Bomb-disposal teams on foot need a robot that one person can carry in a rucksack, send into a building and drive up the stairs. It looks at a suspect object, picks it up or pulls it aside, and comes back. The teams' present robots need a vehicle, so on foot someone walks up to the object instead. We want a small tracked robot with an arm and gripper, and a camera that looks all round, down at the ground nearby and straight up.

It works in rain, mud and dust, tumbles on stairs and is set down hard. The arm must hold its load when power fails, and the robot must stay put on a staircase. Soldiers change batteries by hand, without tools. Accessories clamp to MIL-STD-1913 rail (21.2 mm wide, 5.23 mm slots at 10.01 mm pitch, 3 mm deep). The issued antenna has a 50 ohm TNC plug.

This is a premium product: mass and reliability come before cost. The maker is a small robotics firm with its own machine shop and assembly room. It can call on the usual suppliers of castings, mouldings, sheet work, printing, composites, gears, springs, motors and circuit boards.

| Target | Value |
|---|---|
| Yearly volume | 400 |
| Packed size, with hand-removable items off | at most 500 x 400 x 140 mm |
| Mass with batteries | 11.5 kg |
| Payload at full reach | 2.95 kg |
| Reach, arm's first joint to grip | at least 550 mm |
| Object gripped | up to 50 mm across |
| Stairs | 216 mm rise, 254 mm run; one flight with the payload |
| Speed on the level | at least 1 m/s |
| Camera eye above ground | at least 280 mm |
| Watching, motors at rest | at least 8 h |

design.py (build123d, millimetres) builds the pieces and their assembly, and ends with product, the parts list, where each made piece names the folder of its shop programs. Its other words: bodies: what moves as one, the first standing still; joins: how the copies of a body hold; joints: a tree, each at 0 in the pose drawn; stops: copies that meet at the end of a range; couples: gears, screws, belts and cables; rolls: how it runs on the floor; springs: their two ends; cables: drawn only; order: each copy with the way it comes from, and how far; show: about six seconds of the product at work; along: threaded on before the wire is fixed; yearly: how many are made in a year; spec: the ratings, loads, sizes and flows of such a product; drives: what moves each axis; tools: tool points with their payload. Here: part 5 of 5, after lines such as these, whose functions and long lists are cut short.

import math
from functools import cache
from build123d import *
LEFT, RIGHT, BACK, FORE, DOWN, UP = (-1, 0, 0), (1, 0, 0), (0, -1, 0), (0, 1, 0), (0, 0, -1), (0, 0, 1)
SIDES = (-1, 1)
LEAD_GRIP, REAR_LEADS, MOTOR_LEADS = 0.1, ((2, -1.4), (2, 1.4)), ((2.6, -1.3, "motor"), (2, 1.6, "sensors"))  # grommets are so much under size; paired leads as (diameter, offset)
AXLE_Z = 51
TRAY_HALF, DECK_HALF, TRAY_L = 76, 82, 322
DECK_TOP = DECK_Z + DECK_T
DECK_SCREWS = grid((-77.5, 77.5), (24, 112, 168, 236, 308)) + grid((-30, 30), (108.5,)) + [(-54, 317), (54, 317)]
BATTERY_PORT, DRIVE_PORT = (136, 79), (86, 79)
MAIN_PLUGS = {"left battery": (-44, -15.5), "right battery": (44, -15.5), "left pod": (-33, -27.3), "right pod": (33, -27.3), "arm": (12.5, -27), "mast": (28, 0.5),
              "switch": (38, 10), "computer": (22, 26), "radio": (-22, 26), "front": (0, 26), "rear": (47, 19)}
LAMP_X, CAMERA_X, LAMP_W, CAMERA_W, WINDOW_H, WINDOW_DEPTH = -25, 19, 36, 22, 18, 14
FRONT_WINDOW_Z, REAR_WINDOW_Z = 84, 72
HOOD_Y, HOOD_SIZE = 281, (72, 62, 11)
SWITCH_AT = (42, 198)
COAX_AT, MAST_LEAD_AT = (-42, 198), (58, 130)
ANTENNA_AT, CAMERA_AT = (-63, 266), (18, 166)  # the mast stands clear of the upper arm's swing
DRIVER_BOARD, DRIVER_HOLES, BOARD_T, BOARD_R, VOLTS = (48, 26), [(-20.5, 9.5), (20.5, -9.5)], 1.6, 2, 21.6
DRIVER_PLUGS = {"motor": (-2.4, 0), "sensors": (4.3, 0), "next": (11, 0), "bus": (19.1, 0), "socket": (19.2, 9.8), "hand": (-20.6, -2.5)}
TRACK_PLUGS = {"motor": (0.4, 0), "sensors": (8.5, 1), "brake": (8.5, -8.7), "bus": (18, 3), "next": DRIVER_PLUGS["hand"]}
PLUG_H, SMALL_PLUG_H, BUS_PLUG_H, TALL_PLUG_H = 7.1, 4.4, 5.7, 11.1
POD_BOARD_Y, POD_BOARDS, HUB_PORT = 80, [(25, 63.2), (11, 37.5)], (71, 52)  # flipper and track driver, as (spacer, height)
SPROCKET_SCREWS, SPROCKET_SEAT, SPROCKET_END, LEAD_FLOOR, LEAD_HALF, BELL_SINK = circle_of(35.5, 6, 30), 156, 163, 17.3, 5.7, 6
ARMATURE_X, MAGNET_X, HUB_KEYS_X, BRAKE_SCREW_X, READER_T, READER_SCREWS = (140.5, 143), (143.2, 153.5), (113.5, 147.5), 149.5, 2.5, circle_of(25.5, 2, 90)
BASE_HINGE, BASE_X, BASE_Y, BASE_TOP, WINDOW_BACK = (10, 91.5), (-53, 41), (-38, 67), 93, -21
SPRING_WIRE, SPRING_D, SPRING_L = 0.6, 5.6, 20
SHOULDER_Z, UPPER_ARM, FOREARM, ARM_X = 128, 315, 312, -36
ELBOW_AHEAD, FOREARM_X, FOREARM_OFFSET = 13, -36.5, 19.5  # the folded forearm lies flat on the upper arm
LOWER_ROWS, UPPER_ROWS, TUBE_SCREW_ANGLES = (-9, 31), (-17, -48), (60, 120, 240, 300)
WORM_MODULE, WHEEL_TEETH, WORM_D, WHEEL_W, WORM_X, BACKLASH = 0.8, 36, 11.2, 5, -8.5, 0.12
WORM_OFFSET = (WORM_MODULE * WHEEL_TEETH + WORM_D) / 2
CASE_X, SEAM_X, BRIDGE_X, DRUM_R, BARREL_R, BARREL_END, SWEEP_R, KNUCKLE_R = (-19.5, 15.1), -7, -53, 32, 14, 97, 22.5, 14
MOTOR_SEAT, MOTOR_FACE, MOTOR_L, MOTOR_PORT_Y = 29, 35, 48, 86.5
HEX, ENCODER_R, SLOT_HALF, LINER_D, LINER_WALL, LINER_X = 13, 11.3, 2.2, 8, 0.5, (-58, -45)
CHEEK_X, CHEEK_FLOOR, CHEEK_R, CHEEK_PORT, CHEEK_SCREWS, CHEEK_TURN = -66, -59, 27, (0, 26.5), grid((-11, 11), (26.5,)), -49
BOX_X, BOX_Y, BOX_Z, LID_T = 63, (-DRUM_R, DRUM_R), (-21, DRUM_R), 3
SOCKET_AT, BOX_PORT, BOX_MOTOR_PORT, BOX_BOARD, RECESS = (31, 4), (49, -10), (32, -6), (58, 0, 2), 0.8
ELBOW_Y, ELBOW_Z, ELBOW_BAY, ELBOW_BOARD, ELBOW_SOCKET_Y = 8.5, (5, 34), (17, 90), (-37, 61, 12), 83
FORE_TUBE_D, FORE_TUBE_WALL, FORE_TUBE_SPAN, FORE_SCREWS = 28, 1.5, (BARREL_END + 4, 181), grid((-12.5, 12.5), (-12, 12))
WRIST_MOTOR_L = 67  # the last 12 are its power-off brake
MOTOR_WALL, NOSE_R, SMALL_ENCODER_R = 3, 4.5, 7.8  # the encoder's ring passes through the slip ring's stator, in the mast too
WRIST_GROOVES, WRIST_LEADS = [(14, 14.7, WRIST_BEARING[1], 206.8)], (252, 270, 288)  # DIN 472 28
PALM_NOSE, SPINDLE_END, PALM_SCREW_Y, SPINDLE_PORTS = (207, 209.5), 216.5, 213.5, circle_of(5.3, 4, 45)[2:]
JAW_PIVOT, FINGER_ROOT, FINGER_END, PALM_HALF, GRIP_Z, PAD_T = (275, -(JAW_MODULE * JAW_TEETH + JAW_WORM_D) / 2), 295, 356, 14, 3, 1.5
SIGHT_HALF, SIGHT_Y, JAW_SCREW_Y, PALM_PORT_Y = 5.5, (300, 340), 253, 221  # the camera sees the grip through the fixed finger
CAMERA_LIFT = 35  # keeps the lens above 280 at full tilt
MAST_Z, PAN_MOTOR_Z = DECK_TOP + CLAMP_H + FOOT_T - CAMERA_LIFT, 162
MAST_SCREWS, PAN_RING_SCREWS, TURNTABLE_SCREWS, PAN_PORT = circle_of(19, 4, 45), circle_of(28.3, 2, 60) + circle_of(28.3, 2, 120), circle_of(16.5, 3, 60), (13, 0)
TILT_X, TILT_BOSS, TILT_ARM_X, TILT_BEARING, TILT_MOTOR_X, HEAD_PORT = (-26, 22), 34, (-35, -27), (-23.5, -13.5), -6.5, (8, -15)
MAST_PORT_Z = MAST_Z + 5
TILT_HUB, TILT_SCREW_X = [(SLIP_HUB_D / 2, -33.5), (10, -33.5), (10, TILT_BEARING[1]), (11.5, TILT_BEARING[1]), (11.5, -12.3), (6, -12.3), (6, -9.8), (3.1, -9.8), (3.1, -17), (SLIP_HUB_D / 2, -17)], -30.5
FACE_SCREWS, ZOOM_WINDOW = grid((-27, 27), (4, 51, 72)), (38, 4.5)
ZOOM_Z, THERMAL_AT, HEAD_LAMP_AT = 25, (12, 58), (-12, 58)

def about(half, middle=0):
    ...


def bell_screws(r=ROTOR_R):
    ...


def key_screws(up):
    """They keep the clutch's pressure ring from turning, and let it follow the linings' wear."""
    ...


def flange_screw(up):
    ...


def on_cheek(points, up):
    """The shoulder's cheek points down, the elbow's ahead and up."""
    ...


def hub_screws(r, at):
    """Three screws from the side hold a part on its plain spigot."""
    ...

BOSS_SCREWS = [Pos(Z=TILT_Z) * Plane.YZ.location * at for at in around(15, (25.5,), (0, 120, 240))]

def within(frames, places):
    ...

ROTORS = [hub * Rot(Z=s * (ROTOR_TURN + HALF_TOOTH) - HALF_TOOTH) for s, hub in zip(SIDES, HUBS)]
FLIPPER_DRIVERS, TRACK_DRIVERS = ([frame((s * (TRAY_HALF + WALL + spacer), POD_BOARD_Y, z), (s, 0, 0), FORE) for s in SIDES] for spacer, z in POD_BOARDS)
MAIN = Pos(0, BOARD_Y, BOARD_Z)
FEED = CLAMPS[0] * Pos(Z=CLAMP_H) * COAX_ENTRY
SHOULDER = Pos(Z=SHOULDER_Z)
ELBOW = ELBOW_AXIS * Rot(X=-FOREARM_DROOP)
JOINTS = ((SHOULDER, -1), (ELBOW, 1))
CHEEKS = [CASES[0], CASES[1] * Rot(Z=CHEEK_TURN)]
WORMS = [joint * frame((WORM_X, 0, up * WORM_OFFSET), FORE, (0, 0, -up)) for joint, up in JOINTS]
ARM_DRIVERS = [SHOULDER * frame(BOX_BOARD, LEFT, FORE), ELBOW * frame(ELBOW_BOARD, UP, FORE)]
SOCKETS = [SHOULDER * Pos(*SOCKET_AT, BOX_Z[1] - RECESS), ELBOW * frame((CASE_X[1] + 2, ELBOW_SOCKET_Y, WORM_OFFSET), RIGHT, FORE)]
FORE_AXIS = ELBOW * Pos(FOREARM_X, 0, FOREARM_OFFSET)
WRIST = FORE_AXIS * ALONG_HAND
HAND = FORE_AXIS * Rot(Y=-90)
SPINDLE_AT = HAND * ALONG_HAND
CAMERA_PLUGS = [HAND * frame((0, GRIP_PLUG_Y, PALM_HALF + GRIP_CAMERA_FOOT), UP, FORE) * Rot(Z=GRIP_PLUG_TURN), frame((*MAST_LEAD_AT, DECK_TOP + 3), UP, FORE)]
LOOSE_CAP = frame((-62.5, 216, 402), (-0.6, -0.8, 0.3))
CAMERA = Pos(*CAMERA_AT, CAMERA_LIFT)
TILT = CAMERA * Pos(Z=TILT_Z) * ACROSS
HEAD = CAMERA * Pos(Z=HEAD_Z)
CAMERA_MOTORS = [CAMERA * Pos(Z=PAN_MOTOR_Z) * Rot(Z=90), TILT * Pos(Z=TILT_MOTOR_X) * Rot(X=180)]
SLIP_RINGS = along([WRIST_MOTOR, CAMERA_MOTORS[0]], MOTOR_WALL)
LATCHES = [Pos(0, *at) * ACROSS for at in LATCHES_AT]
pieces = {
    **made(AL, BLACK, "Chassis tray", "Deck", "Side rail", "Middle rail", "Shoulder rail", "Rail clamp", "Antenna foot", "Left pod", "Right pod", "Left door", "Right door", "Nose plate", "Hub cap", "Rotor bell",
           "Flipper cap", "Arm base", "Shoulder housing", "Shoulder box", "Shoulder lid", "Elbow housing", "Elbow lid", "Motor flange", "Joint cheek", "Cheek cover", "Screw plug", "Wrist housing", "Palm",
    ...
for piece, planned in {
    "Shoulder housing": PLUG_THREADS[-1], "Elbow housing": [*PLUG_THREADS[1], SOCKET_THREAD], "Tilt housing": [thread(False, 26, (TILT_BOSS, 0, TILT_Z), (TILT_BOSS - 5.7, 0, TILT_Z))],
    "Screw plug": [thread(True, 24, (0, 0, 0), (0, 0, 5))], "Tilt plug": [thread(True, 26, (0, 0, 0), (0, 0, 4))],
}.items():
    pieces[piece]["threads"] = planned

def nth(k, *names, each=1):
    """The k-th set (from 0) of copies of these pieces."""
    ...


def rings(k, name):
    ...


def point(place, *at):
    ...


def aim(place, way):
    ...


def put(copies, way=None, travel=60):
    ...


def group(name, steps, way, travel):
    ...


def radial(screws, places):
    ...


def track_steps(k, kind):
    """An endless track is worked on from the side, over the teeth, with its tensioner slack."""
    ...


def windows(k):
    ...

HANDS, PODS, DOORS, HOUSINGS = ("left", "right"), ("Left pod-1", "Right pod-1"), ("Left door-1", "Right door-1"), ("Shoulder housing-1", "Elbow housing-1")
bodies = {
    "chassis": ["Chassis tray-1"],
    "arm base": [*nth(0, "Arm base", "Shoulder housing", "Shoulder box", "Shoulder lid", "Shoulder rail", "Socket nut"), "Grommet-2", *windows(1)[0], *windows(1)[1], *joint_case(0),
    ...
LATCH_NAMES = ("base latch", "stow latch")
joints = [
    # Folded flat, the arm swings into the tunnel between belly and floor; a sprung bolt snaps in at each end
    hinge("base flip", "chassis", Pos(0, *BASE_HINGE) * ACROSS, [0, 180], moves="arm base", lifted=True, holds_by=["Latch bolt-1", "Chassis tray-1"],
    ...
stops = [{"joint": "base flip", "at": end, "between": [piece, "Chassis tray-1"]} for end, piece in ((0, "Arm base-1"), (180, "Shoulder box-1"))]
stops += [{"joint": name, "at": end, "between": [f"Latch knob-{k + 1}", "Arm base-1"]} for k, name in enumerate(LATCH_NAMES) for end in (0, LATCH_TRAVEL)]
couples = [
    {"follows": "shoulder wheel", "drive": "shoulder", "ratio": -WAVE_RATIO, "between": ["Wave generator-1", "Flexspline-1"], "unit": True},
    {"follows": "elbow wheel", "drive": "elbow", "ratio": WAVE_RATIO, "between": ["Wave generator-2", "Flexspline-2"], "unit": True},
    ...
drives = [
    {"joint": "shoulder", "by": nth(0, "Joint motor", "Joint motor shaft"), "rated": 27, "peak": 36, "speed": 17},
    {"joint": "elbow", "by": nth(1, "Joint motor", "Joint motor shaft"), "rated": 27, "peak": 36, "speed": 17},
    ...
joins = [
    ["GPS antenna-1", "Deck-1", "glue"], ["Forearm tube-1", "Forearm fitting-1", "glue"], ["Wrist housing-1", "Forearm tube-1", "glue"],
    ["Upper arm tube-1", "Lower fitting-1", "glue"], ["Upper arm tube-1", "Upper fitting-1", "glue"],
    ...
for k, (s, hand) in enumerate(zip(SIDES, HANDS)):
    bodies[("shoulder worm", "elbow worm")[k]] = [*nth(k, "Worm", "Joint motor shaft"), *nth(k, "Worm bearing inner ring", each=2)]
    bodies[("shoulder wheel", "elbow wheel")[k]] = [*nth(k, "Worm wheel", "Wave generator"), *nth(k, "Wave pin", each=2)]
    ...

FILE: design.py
def pod_steps(k):
    hand, out, back = HANDS[k], (SIDES[k], 0, 0), (-SIDES[k], 0, 0)
    tube = [put(nth(k, "Hub tube")), put(nth(k, "Flipper motor", "Flipper motor shaft"), back, 90), put(nth(k, "Gearhead screw", each=4), out)]
    hub = [
        *group(f"{hand} hub", tube, out, 90), put(nth(k, "Hub screw", each=6), back), put(nth(2 * k, "Rotor seal"), out, 80), put(rings(2 * k, "Large bearing"), out, 80), put(nth(k, "Rotor bell"), out, 80),
        put(nth(2 * k, "Parallel key"), BACK), put(nth(k, "Track stator"), out, 80), *group(f"{hand} can", [put(nth(k, "Rotor can")), put(nth(k, "Track magnets"), back)], out, 80),
        *radial(nth(k, "Bell screw", each=4), within([ROTORS[k]], bell_screws())), put(rings(2 * k + 1, "Large bearing"), out), put(nth(k, "Rotor circlip"), out), put(nth(k, "Brake shim", "Sprocket seal"), out),
        put(nth(2 * k + 1, "Parallel key"), BACK), put(nth(k, "Brake magnet", "Brake armature"), out), put(nth(k, "Brake set screw"), BACK), put(nth(k, "Flipper encoder"), out),
        put(nth(k, "Encoder screw", each=2), out), *group(f"{hand} sprocket", [put(nth(k, "Flipper sprocket")), put(nth(2 * k + 1, "Rotor seal"), out)], out, 60),
        put(nth(k, "Sprocket screw", each=6), out), put(nth(k, "Flipper shaft"), out), put(rings(k, "Double bearing"), out), put(nth(k, "Bore circlip"), out),
    ]
    nose = [
        put(nth(2 * k, "Nose plate")), put([*nth(k, "Nose axle", each=2), *nth(k, "Jack bar")], RIGHT), put(nth(2 * k, "Axle screw", each=3), LEFT), put(nth(k, "Nose roller", each=2), RIGHT),
        put(nth(2 * k + 1, "Nose plate"), RIGHT), put(nth(2 * k + 1, "Axle screw", each=3), RIGHT),
    ]
    steps = [
        put([PODS[k]]), put([*nth(k, "Board spacer", "Long spacer", each=2), *nth(k, "Heat block")], out, 70), put(nth(k, "Heat pad"), out), put(nth(k, "Spacer screw", each=4), back), put(nth(k, "Large grommet", "Battery plug"), back),
        *hub, put(nth(k, "Hub cap"), back), put(nth(k, "Hub cap screw", each=3), back),
        *group(f"{hand} nose", nose, FORE, 40), put(nth(2 * k, "Nose bolt", each=2), LEFT), put(nth(2 * k + 1, "Nose bolt", each=2), RIGHT), put(nth(k, "Jack screw"), FORE, 70),
        put(nth(2 * k, "Skid"), UP), put(nth(2 * k, "Skid screw", each=3), UP), put(nth(2 * k + 1, "Skid"), DOWN), put(nth(2 * k + 1, "Skid screw", each=3), DOWN), put(nth(k, "Port seal", each=2), back),
    ]
    return [
        *group(f"{hand} pod", steps, out, 60), put(nth(k, "Pod screw", each=3), out, 80), put(nth(k, "Track driver board", "Driver board"), out), put(nth(k, "Board screw", each=4), out),
        *group(f"{hand} pack", [put(nth(k, "Battery")), put(nth(k, "Battery ribbon"), UP)], out, 70),
        *group(f"{hand} door leaf", [put([DOORS[k]]), put(nth(k, "Door gasket"), back)], out, 40), {"put": nth(2 * k, "Door pin"), "path": [[0, -14, 0], [40 * SIDES[k], 0, 0]]}, put(nth(2 * k + 1, "Door pin"), FORE, 100),
        put(nth(k, "Door latch", each=3), out), *track_steps(k, "Main"),
    ]


def flipper_steps(k):
    out, back = (SIDES[k], 0, 0), (-SIDES[k], 0, 0)
    frame_steps = [
        put(nth(k, "Outer flipper plate")), put(nth(k, "Clutch ring"), back), put(nth(k, "Ring screw", each=4), out), put([*nth(k, "Flipper encoder ring"), *nth(2 * k, "Clutch lining")], back),
        put(nth(2 * k + 1, "Clutch lining"), out),
        put([*nth(k, "Flipper guide", each=2), *nth(k, "Tip axle")], back), put([*nth(2 * k, "Frame screw", each=8), *nth(k, "Tip bolt")], out), put(nth(k, "Tip idler"), back),
        put(nth(k, "Inner flipper plate"), back), put([*nth(2 * k + 1, "Frame screw", each=8), *nth(k, "Tip screw")], back),
    ]
    return [
        put(nth(k, "Clutch spacer"), out), put(nth(k, "Flipper disc spring"), out), put(nth(2 * k, "Clutch disc"), out), *group(f"{HANDS[k]} frame", frame_steps, out, 50),
        put(nth(2 * k + 1, "Clutch disc"), out), *group(f"{HANDS[k]} cap", [put(nth(k, "Flipper cap")), put(nth(k, "Cap seal"), back)], out, 40), put(nth(k, "Clutch screw"), out),
        {"put": nth(k, "Bail"), "in_place": "opened"}, *track_steps(k, "Flipper"),
    ]


def case_steps(k):
    """What goes into a joint's housing before the link is offered up, and what after."""
    (joint, up), ahead, behind = JOINTS[k], aim(WORMS[k], UP), aim(WORMS[k], DOWN)
    wheel = [put(nth(k, "Worm wheel")), put(nth(k, "Wave pin", each=2), RIGHT), put(nth(k, "Wave generator"), RIGHT)]
    shaft = [put(nth(k, "Joint shaft")), put(nth(k, "Flexspline"), RIGHT), put(nth(k, "Cup screw", each=8), RIGHT), put(nth(2 * k + 1, "Thrust washer"), LEFT, 80),
             *group(f"wheel {k + 1}", wheel, LEFT, 80), put(nth(2 * k, "Thrust washer"), LEFT)]
    motor = [put(nth(k, "Joint motor", "Joint motor shaft")), put(nth(k, "Motor flange"), behind), put(nth(k, "Joint motor screw", each=3), behind)]
    return [
        put([HOUSINGS[k]]), put(rings(2 * k, "Worm bearing"), ahead, 120), put(nth(k, "Shaft seal"), LEFT), put(rings(k, "Case bearing"), RIGHT),
        put(nth(2 * k, "Joint lining"), RIGHT), put(nth(k, "Circular spline"), RIGHT),
    ], [
        *group(f"shaft {k + 1}", shaft, RIGHT, 90), {**put(nth(k, "Worm"), ahead, 120), "lead": math.pi * WORM_MODULE, "at": point(WORMS[k])}, put(rings(2 * k + 1, "Worm bearing"), ahead, 80),
        *group(f"joint motor {k + 1}", motor, ahead, 80), put(nth(k, "Screw plug"), ahead), *group(f"presser {k + 1}", [put(nth(k, "Pressure ring")), put(nth(2 * k + 1, "Joint lining"), LEFT)], RIGHT, 60),
        *radial(nth(k, "Case screw", each=3), within([joint], flange_screw(up) + key_screws(up))), put(nth(k, "Joint shim"), RIGHT), put(nth(k, "Joint disc spring"), RIGHT),
    ]


def cheek_steps(k):
    cheek = [put(nth(k, "Joint cheek")), put(nth(k, "Cheek dowel", each=2), RIGHT)]
    return [put(nth(k, "Shaft liner"), LEFT), {"put": nth(k, "Slot seal"), "in_place": "poured"}, *group(f"cheek {k + 1}", cheek, LEFT, 60),
            put(nth(k, "Cheek screw", each=2), LEFT), put(rings(k, "Cheek bearing"), LEFT), put([*nth(k, "Shaft circlip"), *nth(k, "Keeper screw", each=2)], LEFT),
            put(nth(k, "Joint encoder", "Joint encoder ring"), LEFT), put(nth(k, "Cheek cover"), LEFT), put(nth(k, "Cheek cover screw", each=3), LEFT)]


def arm_steps():
    ahead, behind, above = (aim(ELBOW, way) for way in (FORE, BACK, UP))
    back, front, side, other = (aim(HAND, way) for way in (UP, DOWN, RIGHT, LEFT))
    upper = [put(["Upper arm tube-1"]), put(["Lower fitting-1"], DOWN), put(["Upper fitting-1"], UP),
             *[put([f"Tube screw-{4 * row + k + 1}" for row in range(4)], aim(Rot(Z=angle), RIGHT), 20) for k, angle in enumerate(TUBE_SCREW_ANGLES)],
             put(["Fitting set screw-1"], DOWN), put(["Fitting set screw-2"], FORE)]
    box = [put(["Shoulder box-1"]), put(["Grommet-2"], DOWN), put(["Twin sleeve-2"], FORE), put(["Accessory socket-1"], UP), {"put": ["Socket nut-1"], "path": [[0, 0, -12], [60, 0, 0]]},
           put(["Dust cap-1", "Shoulder rail-1"], UP), put(nth(0, "Shoulder rail screw", each=2), UP)]
    box_lid = [put(["Shoulder lid-1"]), put(["Arm heat pad-1"], LEFT), put(["Driver board-3"], LEFT), put(nth(4, "Board screw", each=2), LEFT)]
    spindle = [put(["Wrist spindle-1"]), put(["Slip ring rotor-1"], behind), put(["Small encoder ring-1"], behind), put(rings(0, "Wrist bearing"), ahead)]
    forearm = [put(["Forearm tube-1"]), put(["Forearm fitting-1"], behind)]
    wrist = [put(["Wrist housing-1"]), put(nth(0, "Wrist motor", "Wrist motor shaft"), behind),
             put(nth(0, "Small motor screw", each=3), ahead), put(["Small encoder-1"], ahead), put(["Slip ring stator-1"], ahead), put(nth(0, "Slip ring screw", each=2), ahead),
             *group("spindle", spindle, ahead, 40), put(["Wrist circlip-1"], ahead), put(["Wrist bush-1"], ahead)]
    finger = [put(["Jaw hub-1"]), put(["Parallel key-5"], front), put(["Jaw wheel-1"], side), put(["Jaw guard-1"], other), put(["Jaw guard-2"], side), put(["Guard screw-1"], other), put(["Guard screw-2"], side),
              put(["Finger blade-1"], other), put(nth(0, "Finger hook", "Finger liner"), side), put(["Finger blade-2"], side), put(nth(0, "Finger pin", each=2), side)]
    thrust = [nth(k, "Thrust bearing shaft ring", "Thrust bearing housing ring") for k in (0, 1)]
    jaw_drive = [put(["Jaw worm-1"]), put(thrust[0], behind), put(thrust[1], ahead), put(["Thrust collar-1"], behind), put(nth(0, "Jaw motor", "Jaw motor shaft"), behind)]
    gripper = [put(["Palm-1"]), put(["Finger pad-1"], front), put(["Sleeve grommet-1"], back), *group("jaw drive", jaw_drive, behind, 90), put(["Link plug-3"], behind),
               put(["Collar set screw-1"], other), put(["Collar set screw-2", "Jaw motor set screw-1"], side),
               *group("finger", finger, front, 50), put(["Jaw pin-1"], side), put(["Gripper camera-1"], back), put(nth(0, "Gripper camera screw", each=2), back), put(["Camera plug-1"], back)]
    return [
        *case_steps(0)[0], put(["Twin sleeve-1"], RIGHT), *group("upper arm link", upper, UP, 60), *case_steps(0)[1], *group("shoulder box", box, RIGHT, 40), put(nth(0, "Box screw", each=2), LEFT, 80),
        put(nth(1, "Box screw", each=2), RIGHT), *cheek_steps(0), put(["Link plug-1"], RIGHT), *group("box lid", box_lid, RIGHT, 30), put(nth(0, "Box lid screw", each=4), RIGHT),
        *group("elbow case", case_steps(1)[0], above, 80), *case_steps(1)[1], put(["Gear cover-1", "Accessory socket-2"], RIGHT), put([*nth(0, "Gear cover screw", each=4), "Dust cap-2"], RIGHT),
        *cheek_steps(1), put(["Arm heat pad-2"], above), put(["Driver board-4"], above), put(nth(5, "Board screw", each=2), above),
        *group("forearm link", forearm, ahead, 40), put(nth(0, "Forearm screw", each=4), ahead, 100),
        *group("wrist drive", wrist, ahead, 85), put(["Link plug-2"], above), put(["Elbow lid-1"], above), put(nth(0, "Elbow lid screw", each=4), above),
        *group("gripper unit", gripper, ahead, 30), *radial(nth(0, "Palm screw", each=3), within([SPINDLE_AT], hub_screws(PALM_HALF, PALM_SCREW_Y))), put(["Dust cap-3"], LEFT),
    ]


def camera_steps():
    hub = [put(["Tilt hub-1"]), put(["Joint encoder ring-3"], RIGHT), put(["Slip hub-2"], LEFT), put(rings(2, "Double bearing"), LEFT)]
    turret = [
        put(["Tilt housing-1"]), put(["Sleeve grommet-2"], FORE), put(nth(1, "Camera motor", "Camera motor shaft"), RIGHT, 70), put(nth(2, "Small motor screw", each=3), LEFT), put(["Tilt plug-1"], RIGHT),
        *radial(nth(0, "Tilt boss screw", each=3), BOSS_SCREWS),
        put(["Joint encoder-3"], LEFT), *group("tilt hub", hub, LEFT, 30), put(["Bore circlip-3"], LEFT), put(["Tilt arm-1"], LEFT), *radial(nth(0, "Tilt screw", each=3), within([TILT], hub_screws(17, TILT_SCREW_X))),
        put(["Pan ring-1"], DOWN), *group("turntable", [put(["Turntable-1"]), put(["Slip hub-1"], UP), put(rings(4, "Large bearing"), UP)], DOWN, 30), put(nth(0, "Turntable screw", each=3), DOWN),
        put(["Slip ring rotor-2"], DOWN), put(["Small encoder ring-2"], DOWN),
    ]
    neck = [put(["Camera neck-1"]), put(["Small grommet-1"], DOWN)]
    head = [put(["Camera head-1"]), put(["Small grommet-2"], DOWN), put(["Zoom camera-1"], FORE), put(nth(0, "Zoom screw", each=2), DOWN),
            *group("face", [put(["Camera face-1"]), put(nth(0, "Thermal camera", "Head lamp"), BACK), put(["Zoom window-1"], FORE)], FORE, 50), put(nth(0, "Face screw", each=len(FACE_SCREWS)), FORE)]
    return [
        put(["Camera mast-1"]), put(["Large sleeve-1"], BACK), put(nth(0, "Camera motor", "Camera motor shaft"), DOWN, 105), put(nth(1, "Small motor screw", each=3), UP), put(["Small encoder-2"], UP),
        put(["Slip ring stator-2"], UP), put(nth(1, "Slip ring screw", each=2), UP),
        put(["Camera foot-1"], DOWN), put(nth(0, "Mast screw", each=4), DOWN), put(["Rail clamp-2"], DOWN), put(nth(0, "Camera foot screw", each=4), UP, 14),
        *group("turret", turret, UP, 40), put(nth(0, "Pan ring screw", each=4), UP), *group("neck", neck, UP, 30), put(nth(0, "Neck screw", each=2), UP),
        *group("camera head", head, UP, 30), put(nth(0, "Head screw", each=4), UP, 90), put(["Neck cover-1"], FORE), put(nth(0, "Neck cover screw", each=4), FORE),
    ]


deck_steps = [put(["Deck-1"]), put([*nth(0, "Side rail", each=2), *nth(0, "Middle rail", "Main switch", "GPS antenna", "Mast socket")], UP), put(["Coax socket-1"], DOWN), put(["Hood-1", "Coax nut-1"], UP),
              put([*nth(0, "Rail screw", each=6), *nth(0, "Hood screw", each=2)], UP), put([*nth(0, "Deck nut", each=8), "Switch nut-1", "Socket nut-2"], DOWN)]
base_steps = [put(["Arm base-1"]), put(nth(0, "Small sleeve", each=2), FORE), put(windows(1)[0], BACK), put(windows(1)[1], BACK),
              put(["Latch spring-2"], LEFT), put(["Latch bolt-2"], LEFT), put(["Latch knob-2"], BACK)]
antenna_steps = [put(["Antenna foot-1"]), put(["Antenna jack-1"], DOWN), put(["Antenna nut-1"], UP), put(["Sleeve grommet-3"], aim(FEED, UP)), put(["Rail clamp-1"], DOWN),
                 put(nth(0, "Antenna screw", each=2), DOWN), put(nth(0, "Antenna spring", "Antenna mast", "Antenna collar", "Antenna whip"), UP)]
order = [
    put(["Chassis tray-1"]), put(windows(0)[0], FORE), put(windows(0)[1], FORE), put(["Camera bezel-1"], FORE), put(nth(0, "Bezel screw", each=2), FORE), put(nth(0, "Grommet", "Twin grommet"), BACK, 120),
    put(nth(0, "Main board", "Radio", "Computer"), UP), put(nth(0, "Tray screw", each=8), UP),
    *group("base", base_steps, UP, 60), put(["Base pin-1"], LEFT), put(["Base pin-2"], RIGHT), put(["Latch spring-1"], LEFT, 80), put(["Latch bolt-1"], LEFT), put(["Latch knob-1"], FORE, 14),
    *pod_steps(0), *pod_steps(1), *flipper_steps(0), *flipper_steps(1),
    put(["Deck gasket-1"], UP, 20), *group("deck", deck_steps, UP, 20), put(nth(0, "Deck screw", each=len(DECK_SCREWS)), UP),
    {"group": "camera", "steps": camera_steps()}, {"put": ["@camera"], "path": [[0, 48, 0], [0, 0, 60]]}, *group("antenna", antenna_steps, FORE, 90),
    put([*nth(0, "Clamp screw", each=2), "Coax plug-1", "Camera plug-2"], UP, 20), *group("arm", arm_steps(), UP, 60), put(nth(0, "Foot screw", each=4), DOWN),
]


def run(body, place, r, *corners):
    """Points and headings along a way of straights, with its corners rounded to r."""
    points = [(place * Pos(*corner)).position for corner in corners]
    ways = [(b - a).normalized() for a, b in zip(points, points[1:])]
    stations = [(points[0], ways[0])]
    for corner, come, go in zip(points[1:], ways, ways[1:]):
        half = math.radians(come.get_angle(go)) / 2
        middle = corner + (go - come).normalized() * r * (1 / math.cos(half) - 1)
        stations += [(corner - come * r * math.tan(half), come), *[(middle, (come + go).normalized())] * (half > 0.4), (corner + go * r * math.tan(half), go)]
    stations.append((points[-1], ways[-1]))
    return [[body, list(at), list(way)] for k, (at, way) in enumerate(stations) if not k or (at - stations[k - 1][0]).dot(way) > 0.3]


def cable(d, *legs, finish="black rubber"):
    """Each leg is (body, place, corner, corner, ...)."""
    return {"d": d, "finish": finish, "through": [station for body, place, *corners in legs for station in run(body, place, 3.15 * d, *corners)]}


def main_plug(name, d, high=PLUG_H):
    return point(MAIN, *MAIN_PLUGS[name], BOARD_T + high + d / 2)


def driver_plug(board, name, above=0, plugs=DRIVER_PLUGS):
    heights = {"bus": BUS_PLUG_H, "motor": PLUG_H, "next": PLUG_H} if plugs is DRIVER_PLUGS else {"bus": BUS_PLUG_H, "motor": TALL_PLUG_H}
    return point(board, *plugs[name], BOARD_T + heights.get(name, SMALL_PLUG_H) + above)

def pod_cables(k):
    s = SIDES[k]

    def track(name, above=0):
        return driver_plug(TRACK_DRIVERS[k], name, above, TRACK_PLUGS)

    def flipper(name, above=0):
        return driver_plug(FLIPPER_DRIVERS[k], name, above)

    def from_hub(d, start, rise, turn, board, plug, pin=0):
        """Along the hub tube's groove, under the hub cap and out between the two boards."""
        y, z, floor = HUB_PORT[0] + turn, AXLE_Z + rise, LEAD_FLOOR + d / 2 + 0.1
        first = [(s * start, 22.4, z), (s * (start - 8), floor, z)] if start == MAGNET_X[1] else [(s * start, floor, z)]
        groove = [*first, (s * 71.8, floor, z)] if start else [(s * 71.8, 14.5, z)]
        x, u, v = board(plug)
        between = [(s * 71.8, y, 52.3), (s * 93, y, 52.3), (s * 101, y, 48.6), (s * 125, y, 48.6)] if board is flipper else [(s * 71.8, y, 52.3), (s * 93, y, 52.3), (s * 101, y, 49), (s * 114, y, 49)]
        return cable(d, ("chassis", Pos(), *groove, *between, (between[-1][0], u, v + pin), (x, u, v + pin)))

    return [
        *[cable(2.4, ("chassis", Pos(Y=BATTERY_PORT[0] + pole), (s * 73, 0, 79), (s * 69, 0, 79), (s * 60, 0, 84), (s * 52, 0, 84))) for pole in about(2.2)],
        cable(4, ("chassis", Pos(), main_plug(f"{HANDS[k]} pod", 4, BUS_PLUG_H), (s * 67.5, 124.7, 90), (s * 67.5, 89, 79), (s * 97, 80, 79), (s * 124, 80, 80), track("bus", 22), track("bus"))),
        cable(3, ("chassis", Pos(), track("next"), track("next", 31), flipper("bus", 11.4), flipper("bus"))),
        *[from_hub(1.5, 99, rise, 1.6 * phase - 2.6, track, "motor", 4 * phase) for phase, rise in ((-1, -4.8), (0, -3.2), (1, 4.8))],
        from_hub(2, 99, -1.4, 1, track, "sensors"), from_hub(1.6, 146, 2.9, 3, track, "brake"), from_hub(2, MAGNET_X[1], 0.8, 3.8, flipper, "sensors", 3),
        from_hub(2.4, 0, -6.5, -2, flipper, "motor"), from_hub(2, 0, 6.5, 1.5, flipper, "sensors", -2),
    ]


def box_plug(name, above=0):
    return driver_plug(SHOULDER.inverse() * ARM_DRIVERS[0], name, above)


def elbow_plug(name, above=0):
    return driver_plug(ELBOW.inverse() * ARM_DRIVERS[1], name, above)


# Rails, all from the two 21.6 V batteries, which the main board joins behind a 15 A fuse each; the controller caps the sum of all drives under that:
#   VSYS, 21.6 V 1.5 A, through a 3 A fuse and the main switch: computer, radio, lamps, cameras, the board's 3.3 V 0.2 A, and behind a 1 A fuse the mast.
#   VDRIVE, 21.6 V, to each pod 5 A and 9 A peak, by a 10 A fuse and four 3 A contacts a pole. VARM, 21.6 V 4 A and 7.2 A peak, by an 8 A fuse and three contacts a pole.
#   Each is behind a transistor that conducts only while the main switch is on and the controller asks for it. The watchdog resets the controller, which lets go.
#   The main switch is the stop; a lost link stops the motors too. There are no fans.
# Track stators (4 A, 7.5 A peak, on three single wires of 0.75 mm2 and a 10 A plug), their Hall sensors, thermistors and brakes: the track driver boards, by the leads in the hub tube's groove.
#   A converter on each makes the brake's 12 V 0.5 A from VDRIVE, down to an empty pack. It is held off until that board's controller asks, so the brake holds in a reset too.
# Flipper motors, their Hall sensors and encoders: driver boards 1 and 2, by the pod's jumper behind a 2 A fuse and the leads under the hub cap. Hall and encoder leads share one plug.
# Shoulder motor, Hall sensors and encoder: driver board 3, by the arm bus. It passes the bus on through a 5 A fuse and two contacts a pole.
# The elbow's: driver board 4, whose input takes the upper arm's lead (3.9 A peak), which has a plug at each end. Each accessory socket has its own output and 1 A fuse.
# Wrist and jaw servos and the gripper camera: from driver board 4 by a 2 A fuse, the forearm leads, two ways a pole of slip ring 1 and the plug in the palm. The wrist's encoder goes to its servo, which also feeds its brake.
# Pan and tilt servos with their encoders, two video lines and the head lamp's switched line: by the mast plug and slip ring 2.
WIRE = "stainless steel"
(PORT_Y, PORT_Z), MOTOR_BACK = on_cheek([CHEEK_PORT], 1)[0], MOTOR_FACE + MOTOR_L
GRIP_OUTLET = HAND.inverse() * CAMERA_PLUGS[0]
cables = [
    *pod_cables(0), *pod_cables(1),
    # Tray
    cable(2, ("chassis", Pos(), (SWITCH_AT[0], SWITCH_AT[1] - 6, 94), main_plug("switch", 2))),
    cable(3, ("chassis", Pos(), main_plug("computer", 3, SMALL_PLUG_H), (22, 187, 87.5), (22, 200, 81), (22, 208, 81))),
    cable(2.5, ("chassis", Pos(), main_plug("radio", 2.5), (-22, 187, 90), (-22, 200, 81), (-22, 208, 81))),
    cable(3, ("chassis", Pos(), (-14, 284, 78), (-14, 297, 78), (14, 297, 78), (14, 284, 78))),
    cable(2, ("chassis", Pos(), (0, HOOD_Y, DECK_TOP), (0, HOOD_Y, 93.5), (24, 264, 93.5), (24, 264, 87))),
    *[cable(2, ("chassis", Pos(), (s * 16, TRAY_L - WINDOW_DEPTH, FRONT_WINDOW_Z), (s * 16, 299, FRONT_WINDOW_Z), (s * 1.5, 287, 87), main_plug("front", 2, SMALL_PLUG_H))) for s in SIDES],
    *[cable(d, ("arm base", Pos(), (s * 16, BASE_Y[0] + WINDOW_DEPTH, REAR_WINDOW_Z), (s * 16, 8 - 2 * s, REAR_WINDOW_Z), (34, 8 - 2 * s, 76)),
            ("chassis", Pos(beside), (44, 30, 56), (44, 50, 50), (50, 85, 80), (50, 113, 80), (58, 128, 77), (63, 150, 77), (63, 171, 87), (48 - beside, 171, 87))) for s, (d, beside) in zip(SIDES, REAR_LEADS)],
    # Antenna and mast, which unplug at the deck
    cable(3, ("chassis", Pos(), point(FEED, 0, 0, -8.2), point(FEED, 0, 0, 15), (*COAX_AT, 126), (*COAX_AT, DECK_TOP + 13))),
    cable(2.5, ("chassis", Pos(), (*COAX_AT, DECK_TOP - 8), (*COAX_AT, 81), (COAX_AT[0], 208, 81))),
    cable(3, ("chassis", Pos(), main_plug("mast", 3, SMALL_PLUG_H), (40, 145, 90.5), (*MAST_LEAD_AT, DECK_TOP - 9.5))),
    cable(4, ("chassis", Pos(), point(CAMERA_PLUGS[1], 0, 18, 24), (CAMERA_AT[0], MAST_LEAD_AT[1], MAST_PORT_Z + CAMERA_LIFT), point(CAMERA, 0, 0, MAST_PORT_Z), point(CAMERA, 0, 0, PAN_MOTOR_Z - 36))),
    cable(3, ("chassis", CAMERA, (12.4, 0, PAN_MOTOR_Z - 34), (*PAN_PORT, 150), (*PAN_PORT, 165), (11.8, 0, 168.5))),
    cable(2, ("turret", CAMERA, (11.3, 1.6, 174.5), (14.2, 1.6, 204.1))),
    cable(3, ("turret", CAMERA * Pos(PAN_PORT), (-1.9, -1.1, 174.5), (0, -1.1, 196), (0, 52, 196), (0, 52, 212)),
          ("head", CAMERA, (PAN_PORT[0], 26, 243), (PAN_PORT[0], 9, 243), (PAN_PORT[0], 9, 266), (*HEAD_PORT, 290), (*HEAD_PORT, 312), (HEAD_PORT[0], -8, 319))),
    *[cable(1.5, ("head", HEAD, (x, -8, 39), (x, -16, 39), (x, -16, z), (x, back, z))) for (x, z), back in ((THERMAL_AT, 8), (HEAD_LAMP_AT, 22))],
    # Arm bus
    cable(4, ("chassis", Pos(), main_plug("arm", 4, BUS_PLUG_H), (24, 119, 91), (50, 119, 91), (50, 76, 91), (52, 38, 64), (56, -18, 56), (53, -18, 76)),
          ("arm base", SHOULDER, (*BOX_PORT, -28), (*BOX_PORT, -16), (46, -9, 2), box_plug("bus", 2))),
    cable(3, ("arm base", SHOULDER, box_plug("next", 1.5), (46, 0, 0), (36, 0, 0))),
    cable(3, ("arm base", SHOULDER, (22, 0, -1.5), (12, 0, -1.5)),
          ("upper arm", SHOULDER, (-20, 0, -1.5), (ARM_X - 1, 0, -1.5), (ARM_X - 1, 0, 40), (ARM_X, -5.5, UPPER_ARM - 60), (ARM_X, -5.5, UPPER_ARM), (ARM_X, ELBOW_AHEAD + 2, UPPER_ARM), (-47.5, ELBOW_AHEAD + 0.4, UPPER_ARM - 0.6)),
          ("forearm", ELBOW, (-52.5, -0.3, -0.9), (-64.45, -1.9, -1.6), (-64.45, PORT_Y, PORT_Z), (-48, PORT_Y, PORT_Z), (-36, PORT_Y, 24), (-36, 31, 26))),
    cable(3, ("forearm", ELBOW, (-36, 45, 26), (-36, 52, 26), (-41, 64, 26), elbow_plug("bus", 1.5))),
    cable(3, ("forearm", ELBOW, elbow_plug("hand", 1.5), (-26, 52, 24), (-26, 76, 26), (FOREARM_X, 92, 23), (FOREARM_X, 108, FOREARM_OFFSET), (FOREARM_X, FORE_TUBE_SPAN[1] - WRIST_MOTOR_L, FOREARM_OFFSET))),
    *[cable(1.3, ("forearm", WRIST * Rot(Z=angle), (11.7, 0, FORE_TUBE_SPAN[1] - WRIST_MOTOR_L + 1), (11.7, 0, 187.5))) for angle in WRIST_LEADS],  # plus, minus and the signals
    *[cable(2, ("gripper", SPINDLE_AT, (*at, 193.5), (*at, PALM_PORT_Y))) for at in SPINDLE_PORTS],
    cable(3, ("gripper", HAND, (0, PALM_PORT_Y, 7), (0, PALM_PORT_Y, 20.5), point(GRIP_OUTLET, 0, 27.5, 7.5), point(GRIP_OUTLET, 0, 27.5, 24), point(GRIP_OUTLET, 0, 18, 24))),
    # Joint motors, encoders and accessory sockets
    *[cable(d, ("arm base", SHOULDER * Pos(Z=beside), (WORM_X, MOTOR_BACK + d / 2, -WORM_OFFSET), (0, MOTOR_PORT_Y, -WORM_OFFSET), (BOX_MOTOR_PORT[0], MOTOR_PORT_Y, -WORM_OFFSET),
                (BOX_MOTOR_PORT[0], 44, BOX_MOTOR_PORT[1]), (BOX_MOTOR_PORT[0], box_plug(plug)[1], BOX_MOTOR_PORT[1]), box_plug(plug))) for d, beside, plug in MOTOR_LEADS],
    *[cable(d, ("forearm", ELBOW, (WORM_X, MOTOR_BACK + d / 2, WORM_OFFSET + beside), (-17, MOTOR_PORT_Y + 1, WORM_OFFSET + beside), (-29.5, MOTOR_PORT_Y + 1, WORM_OFFSET + beside),
                (-29.5, 78, 31), elbow_plug(plug, 10.3 if plug == "motor" else 13), elbow_plug(plug))) for d, beside, plug in MOTOR_LEADS],
    cable(1.8, ("arm base", SHOULDER, (-62.9, 0, ENCODER_R), (-65, 0, 1.8), (18, 0, 1.8), (24, 5.5, 4), (36, 5.5, 4), box_plug("sensors"))),
    cable(1.8, ("forearm", CHEEKS[1], (0, -ENCODER_R, -62.9), (14, -ENCODER_R, -63.5), (14, 8, -63.5), (2.5, 16, -63.5), (2.5, CHEEK_PORT[1], -63.5), (2.5, CHEEK_PORT[1], -52)),
          ("forearm", ELBOW, (-44, 30, 17.5), (-44, 44, 19), (-44, 54, 28), elbow_plug("sensors", 10), elbow_plug("sensors"))),
    *[cable(1.3, (body, at, (0, -SMALL_ENCODER_R - 1.5, 1.5), (0, -11.7, 1.5))) for body, at in zip(("forearm", "chassis"), SLIP_RINGS)],
    cable(1.3, ("turret", CAMERA_MOTORS[1], (11.2, 3, 4.5), (11.4, -7, 4.5), (0, -11.7, 4.5), (0, -11.7, -34))),
    cable(2.4, ("arm base", SHOULDER, (*SOCKET_AT, 22.2), (*SOCKET_AT, 14), box_plug("socket", 12), box_plug("socket"))),
    cable(2.4, ("forearm", ELBOW, (CASE_X[1] - 7, MOTOR_PORT_Y - 1.5, WORM_OFFSET), (-24, MOTOR_PORT_Y - 1.5, WORM_OFFSET), (-31, 88.3, 17.5), (-47, 88.3, 18), elbow_plug("socket", 1.2))),
    # Lanyards
    cable(1, ("arm base", SOCKETS[0], (2.5, 0, 13.5), (14, -2, 20), (14, -14, 12), (8, -17, 0.6), (5, -10, 0.6)), finish=WIRE),
    cable(1, ("forearm", ELBOW, (CASE_X[1] + 15.5, ELBOW_SOCKET_Y, WORM_OFFSET + 2.5), (CASE_X[1] + 15.5, ELBOW_SOCKET_Y, 35), (-10, 98, 37), (-30, 93.5, 36.2)), finish=WIRE),
    cable(1, ("forearm", Pos(), point(LOOSE_CAP, 0, 0, 12), point(LOOSE_CAP, 0, 0, 18), point(FORE_AXIS, -20, 194, -22), point(FORE_AXIS, -13.4, 198, -13.4)), finish=WIRE),
    cable(1, ("arm base", SHOULDER, (-17, -DRUM_R - 0.55, 25), (BOX_X - 1, -DRUM_R - 0.55, -17)), finish=WIRE),
]

product = {
    "name": "Packable tracked robot with arm",
    "yearly": 400,
    "pieces": pieces, "bodies": bodies, "joins": joins, "joints": joints, "stops": stops, "couples": couples, "drives": drives, "cables": cables, "order": order,
    "springs": [{"copy": f"Latch spring-{k + 1}", "from": [name, point(LATCHES[k], 0, 0, -36)], "to": ["arm base", point(LATCHES[k], 0, 0, SPRING_L - 36)]} for k, name in enumerate(LATCH_NAMES)],
    "rolls": {"along": FORE, "wheels": [["left track", "Rotor can-1"], ["right track", "Rotor can-2"]]},
    "tools": [{"on": "Palm-1", "at": point(HAND, 0, FOREARM, 0), "payload_kg": 2.95}],
    "show": [
        {"move": {"roll": -200, "left flipper": -50, "right flipper": -50, "shoulder": 20, "elbow": 30, "pan": 90}, "seconds": 1.3},
        {"move": {"left flipper": 4.62, "right flipper": 6.62, "shoulder": 35, "elbow": 35, "pan": 160}, "seconds": 0.8},
        {"move": {"shoulder": 50, "elbow": 20, "wrist": 180, "jaw": 55, "tilt": 25}, "seconds": 1.5},  # reaches up, with its weight over the main tracks
        {"move": {"jaw": 15}, "seconds": 0.8},
        {"move": {"shoulder": 35, "elbow": 45, "wrist": 0}, "seconds": 1.4},
        {"move": {"roll": 0, "pan": 0, "tilt": 0, "left flipper": 0, "right flipper": 0}, "seconds": 1.2},
    ],
    "spec": {"grams": 11500, "volts": VOLTS, "loads": [{"on": "Palm-1", "newtons": 29, "way": DOWN, "at": point(HAND, 0, FOREARM, 0)}]},
}
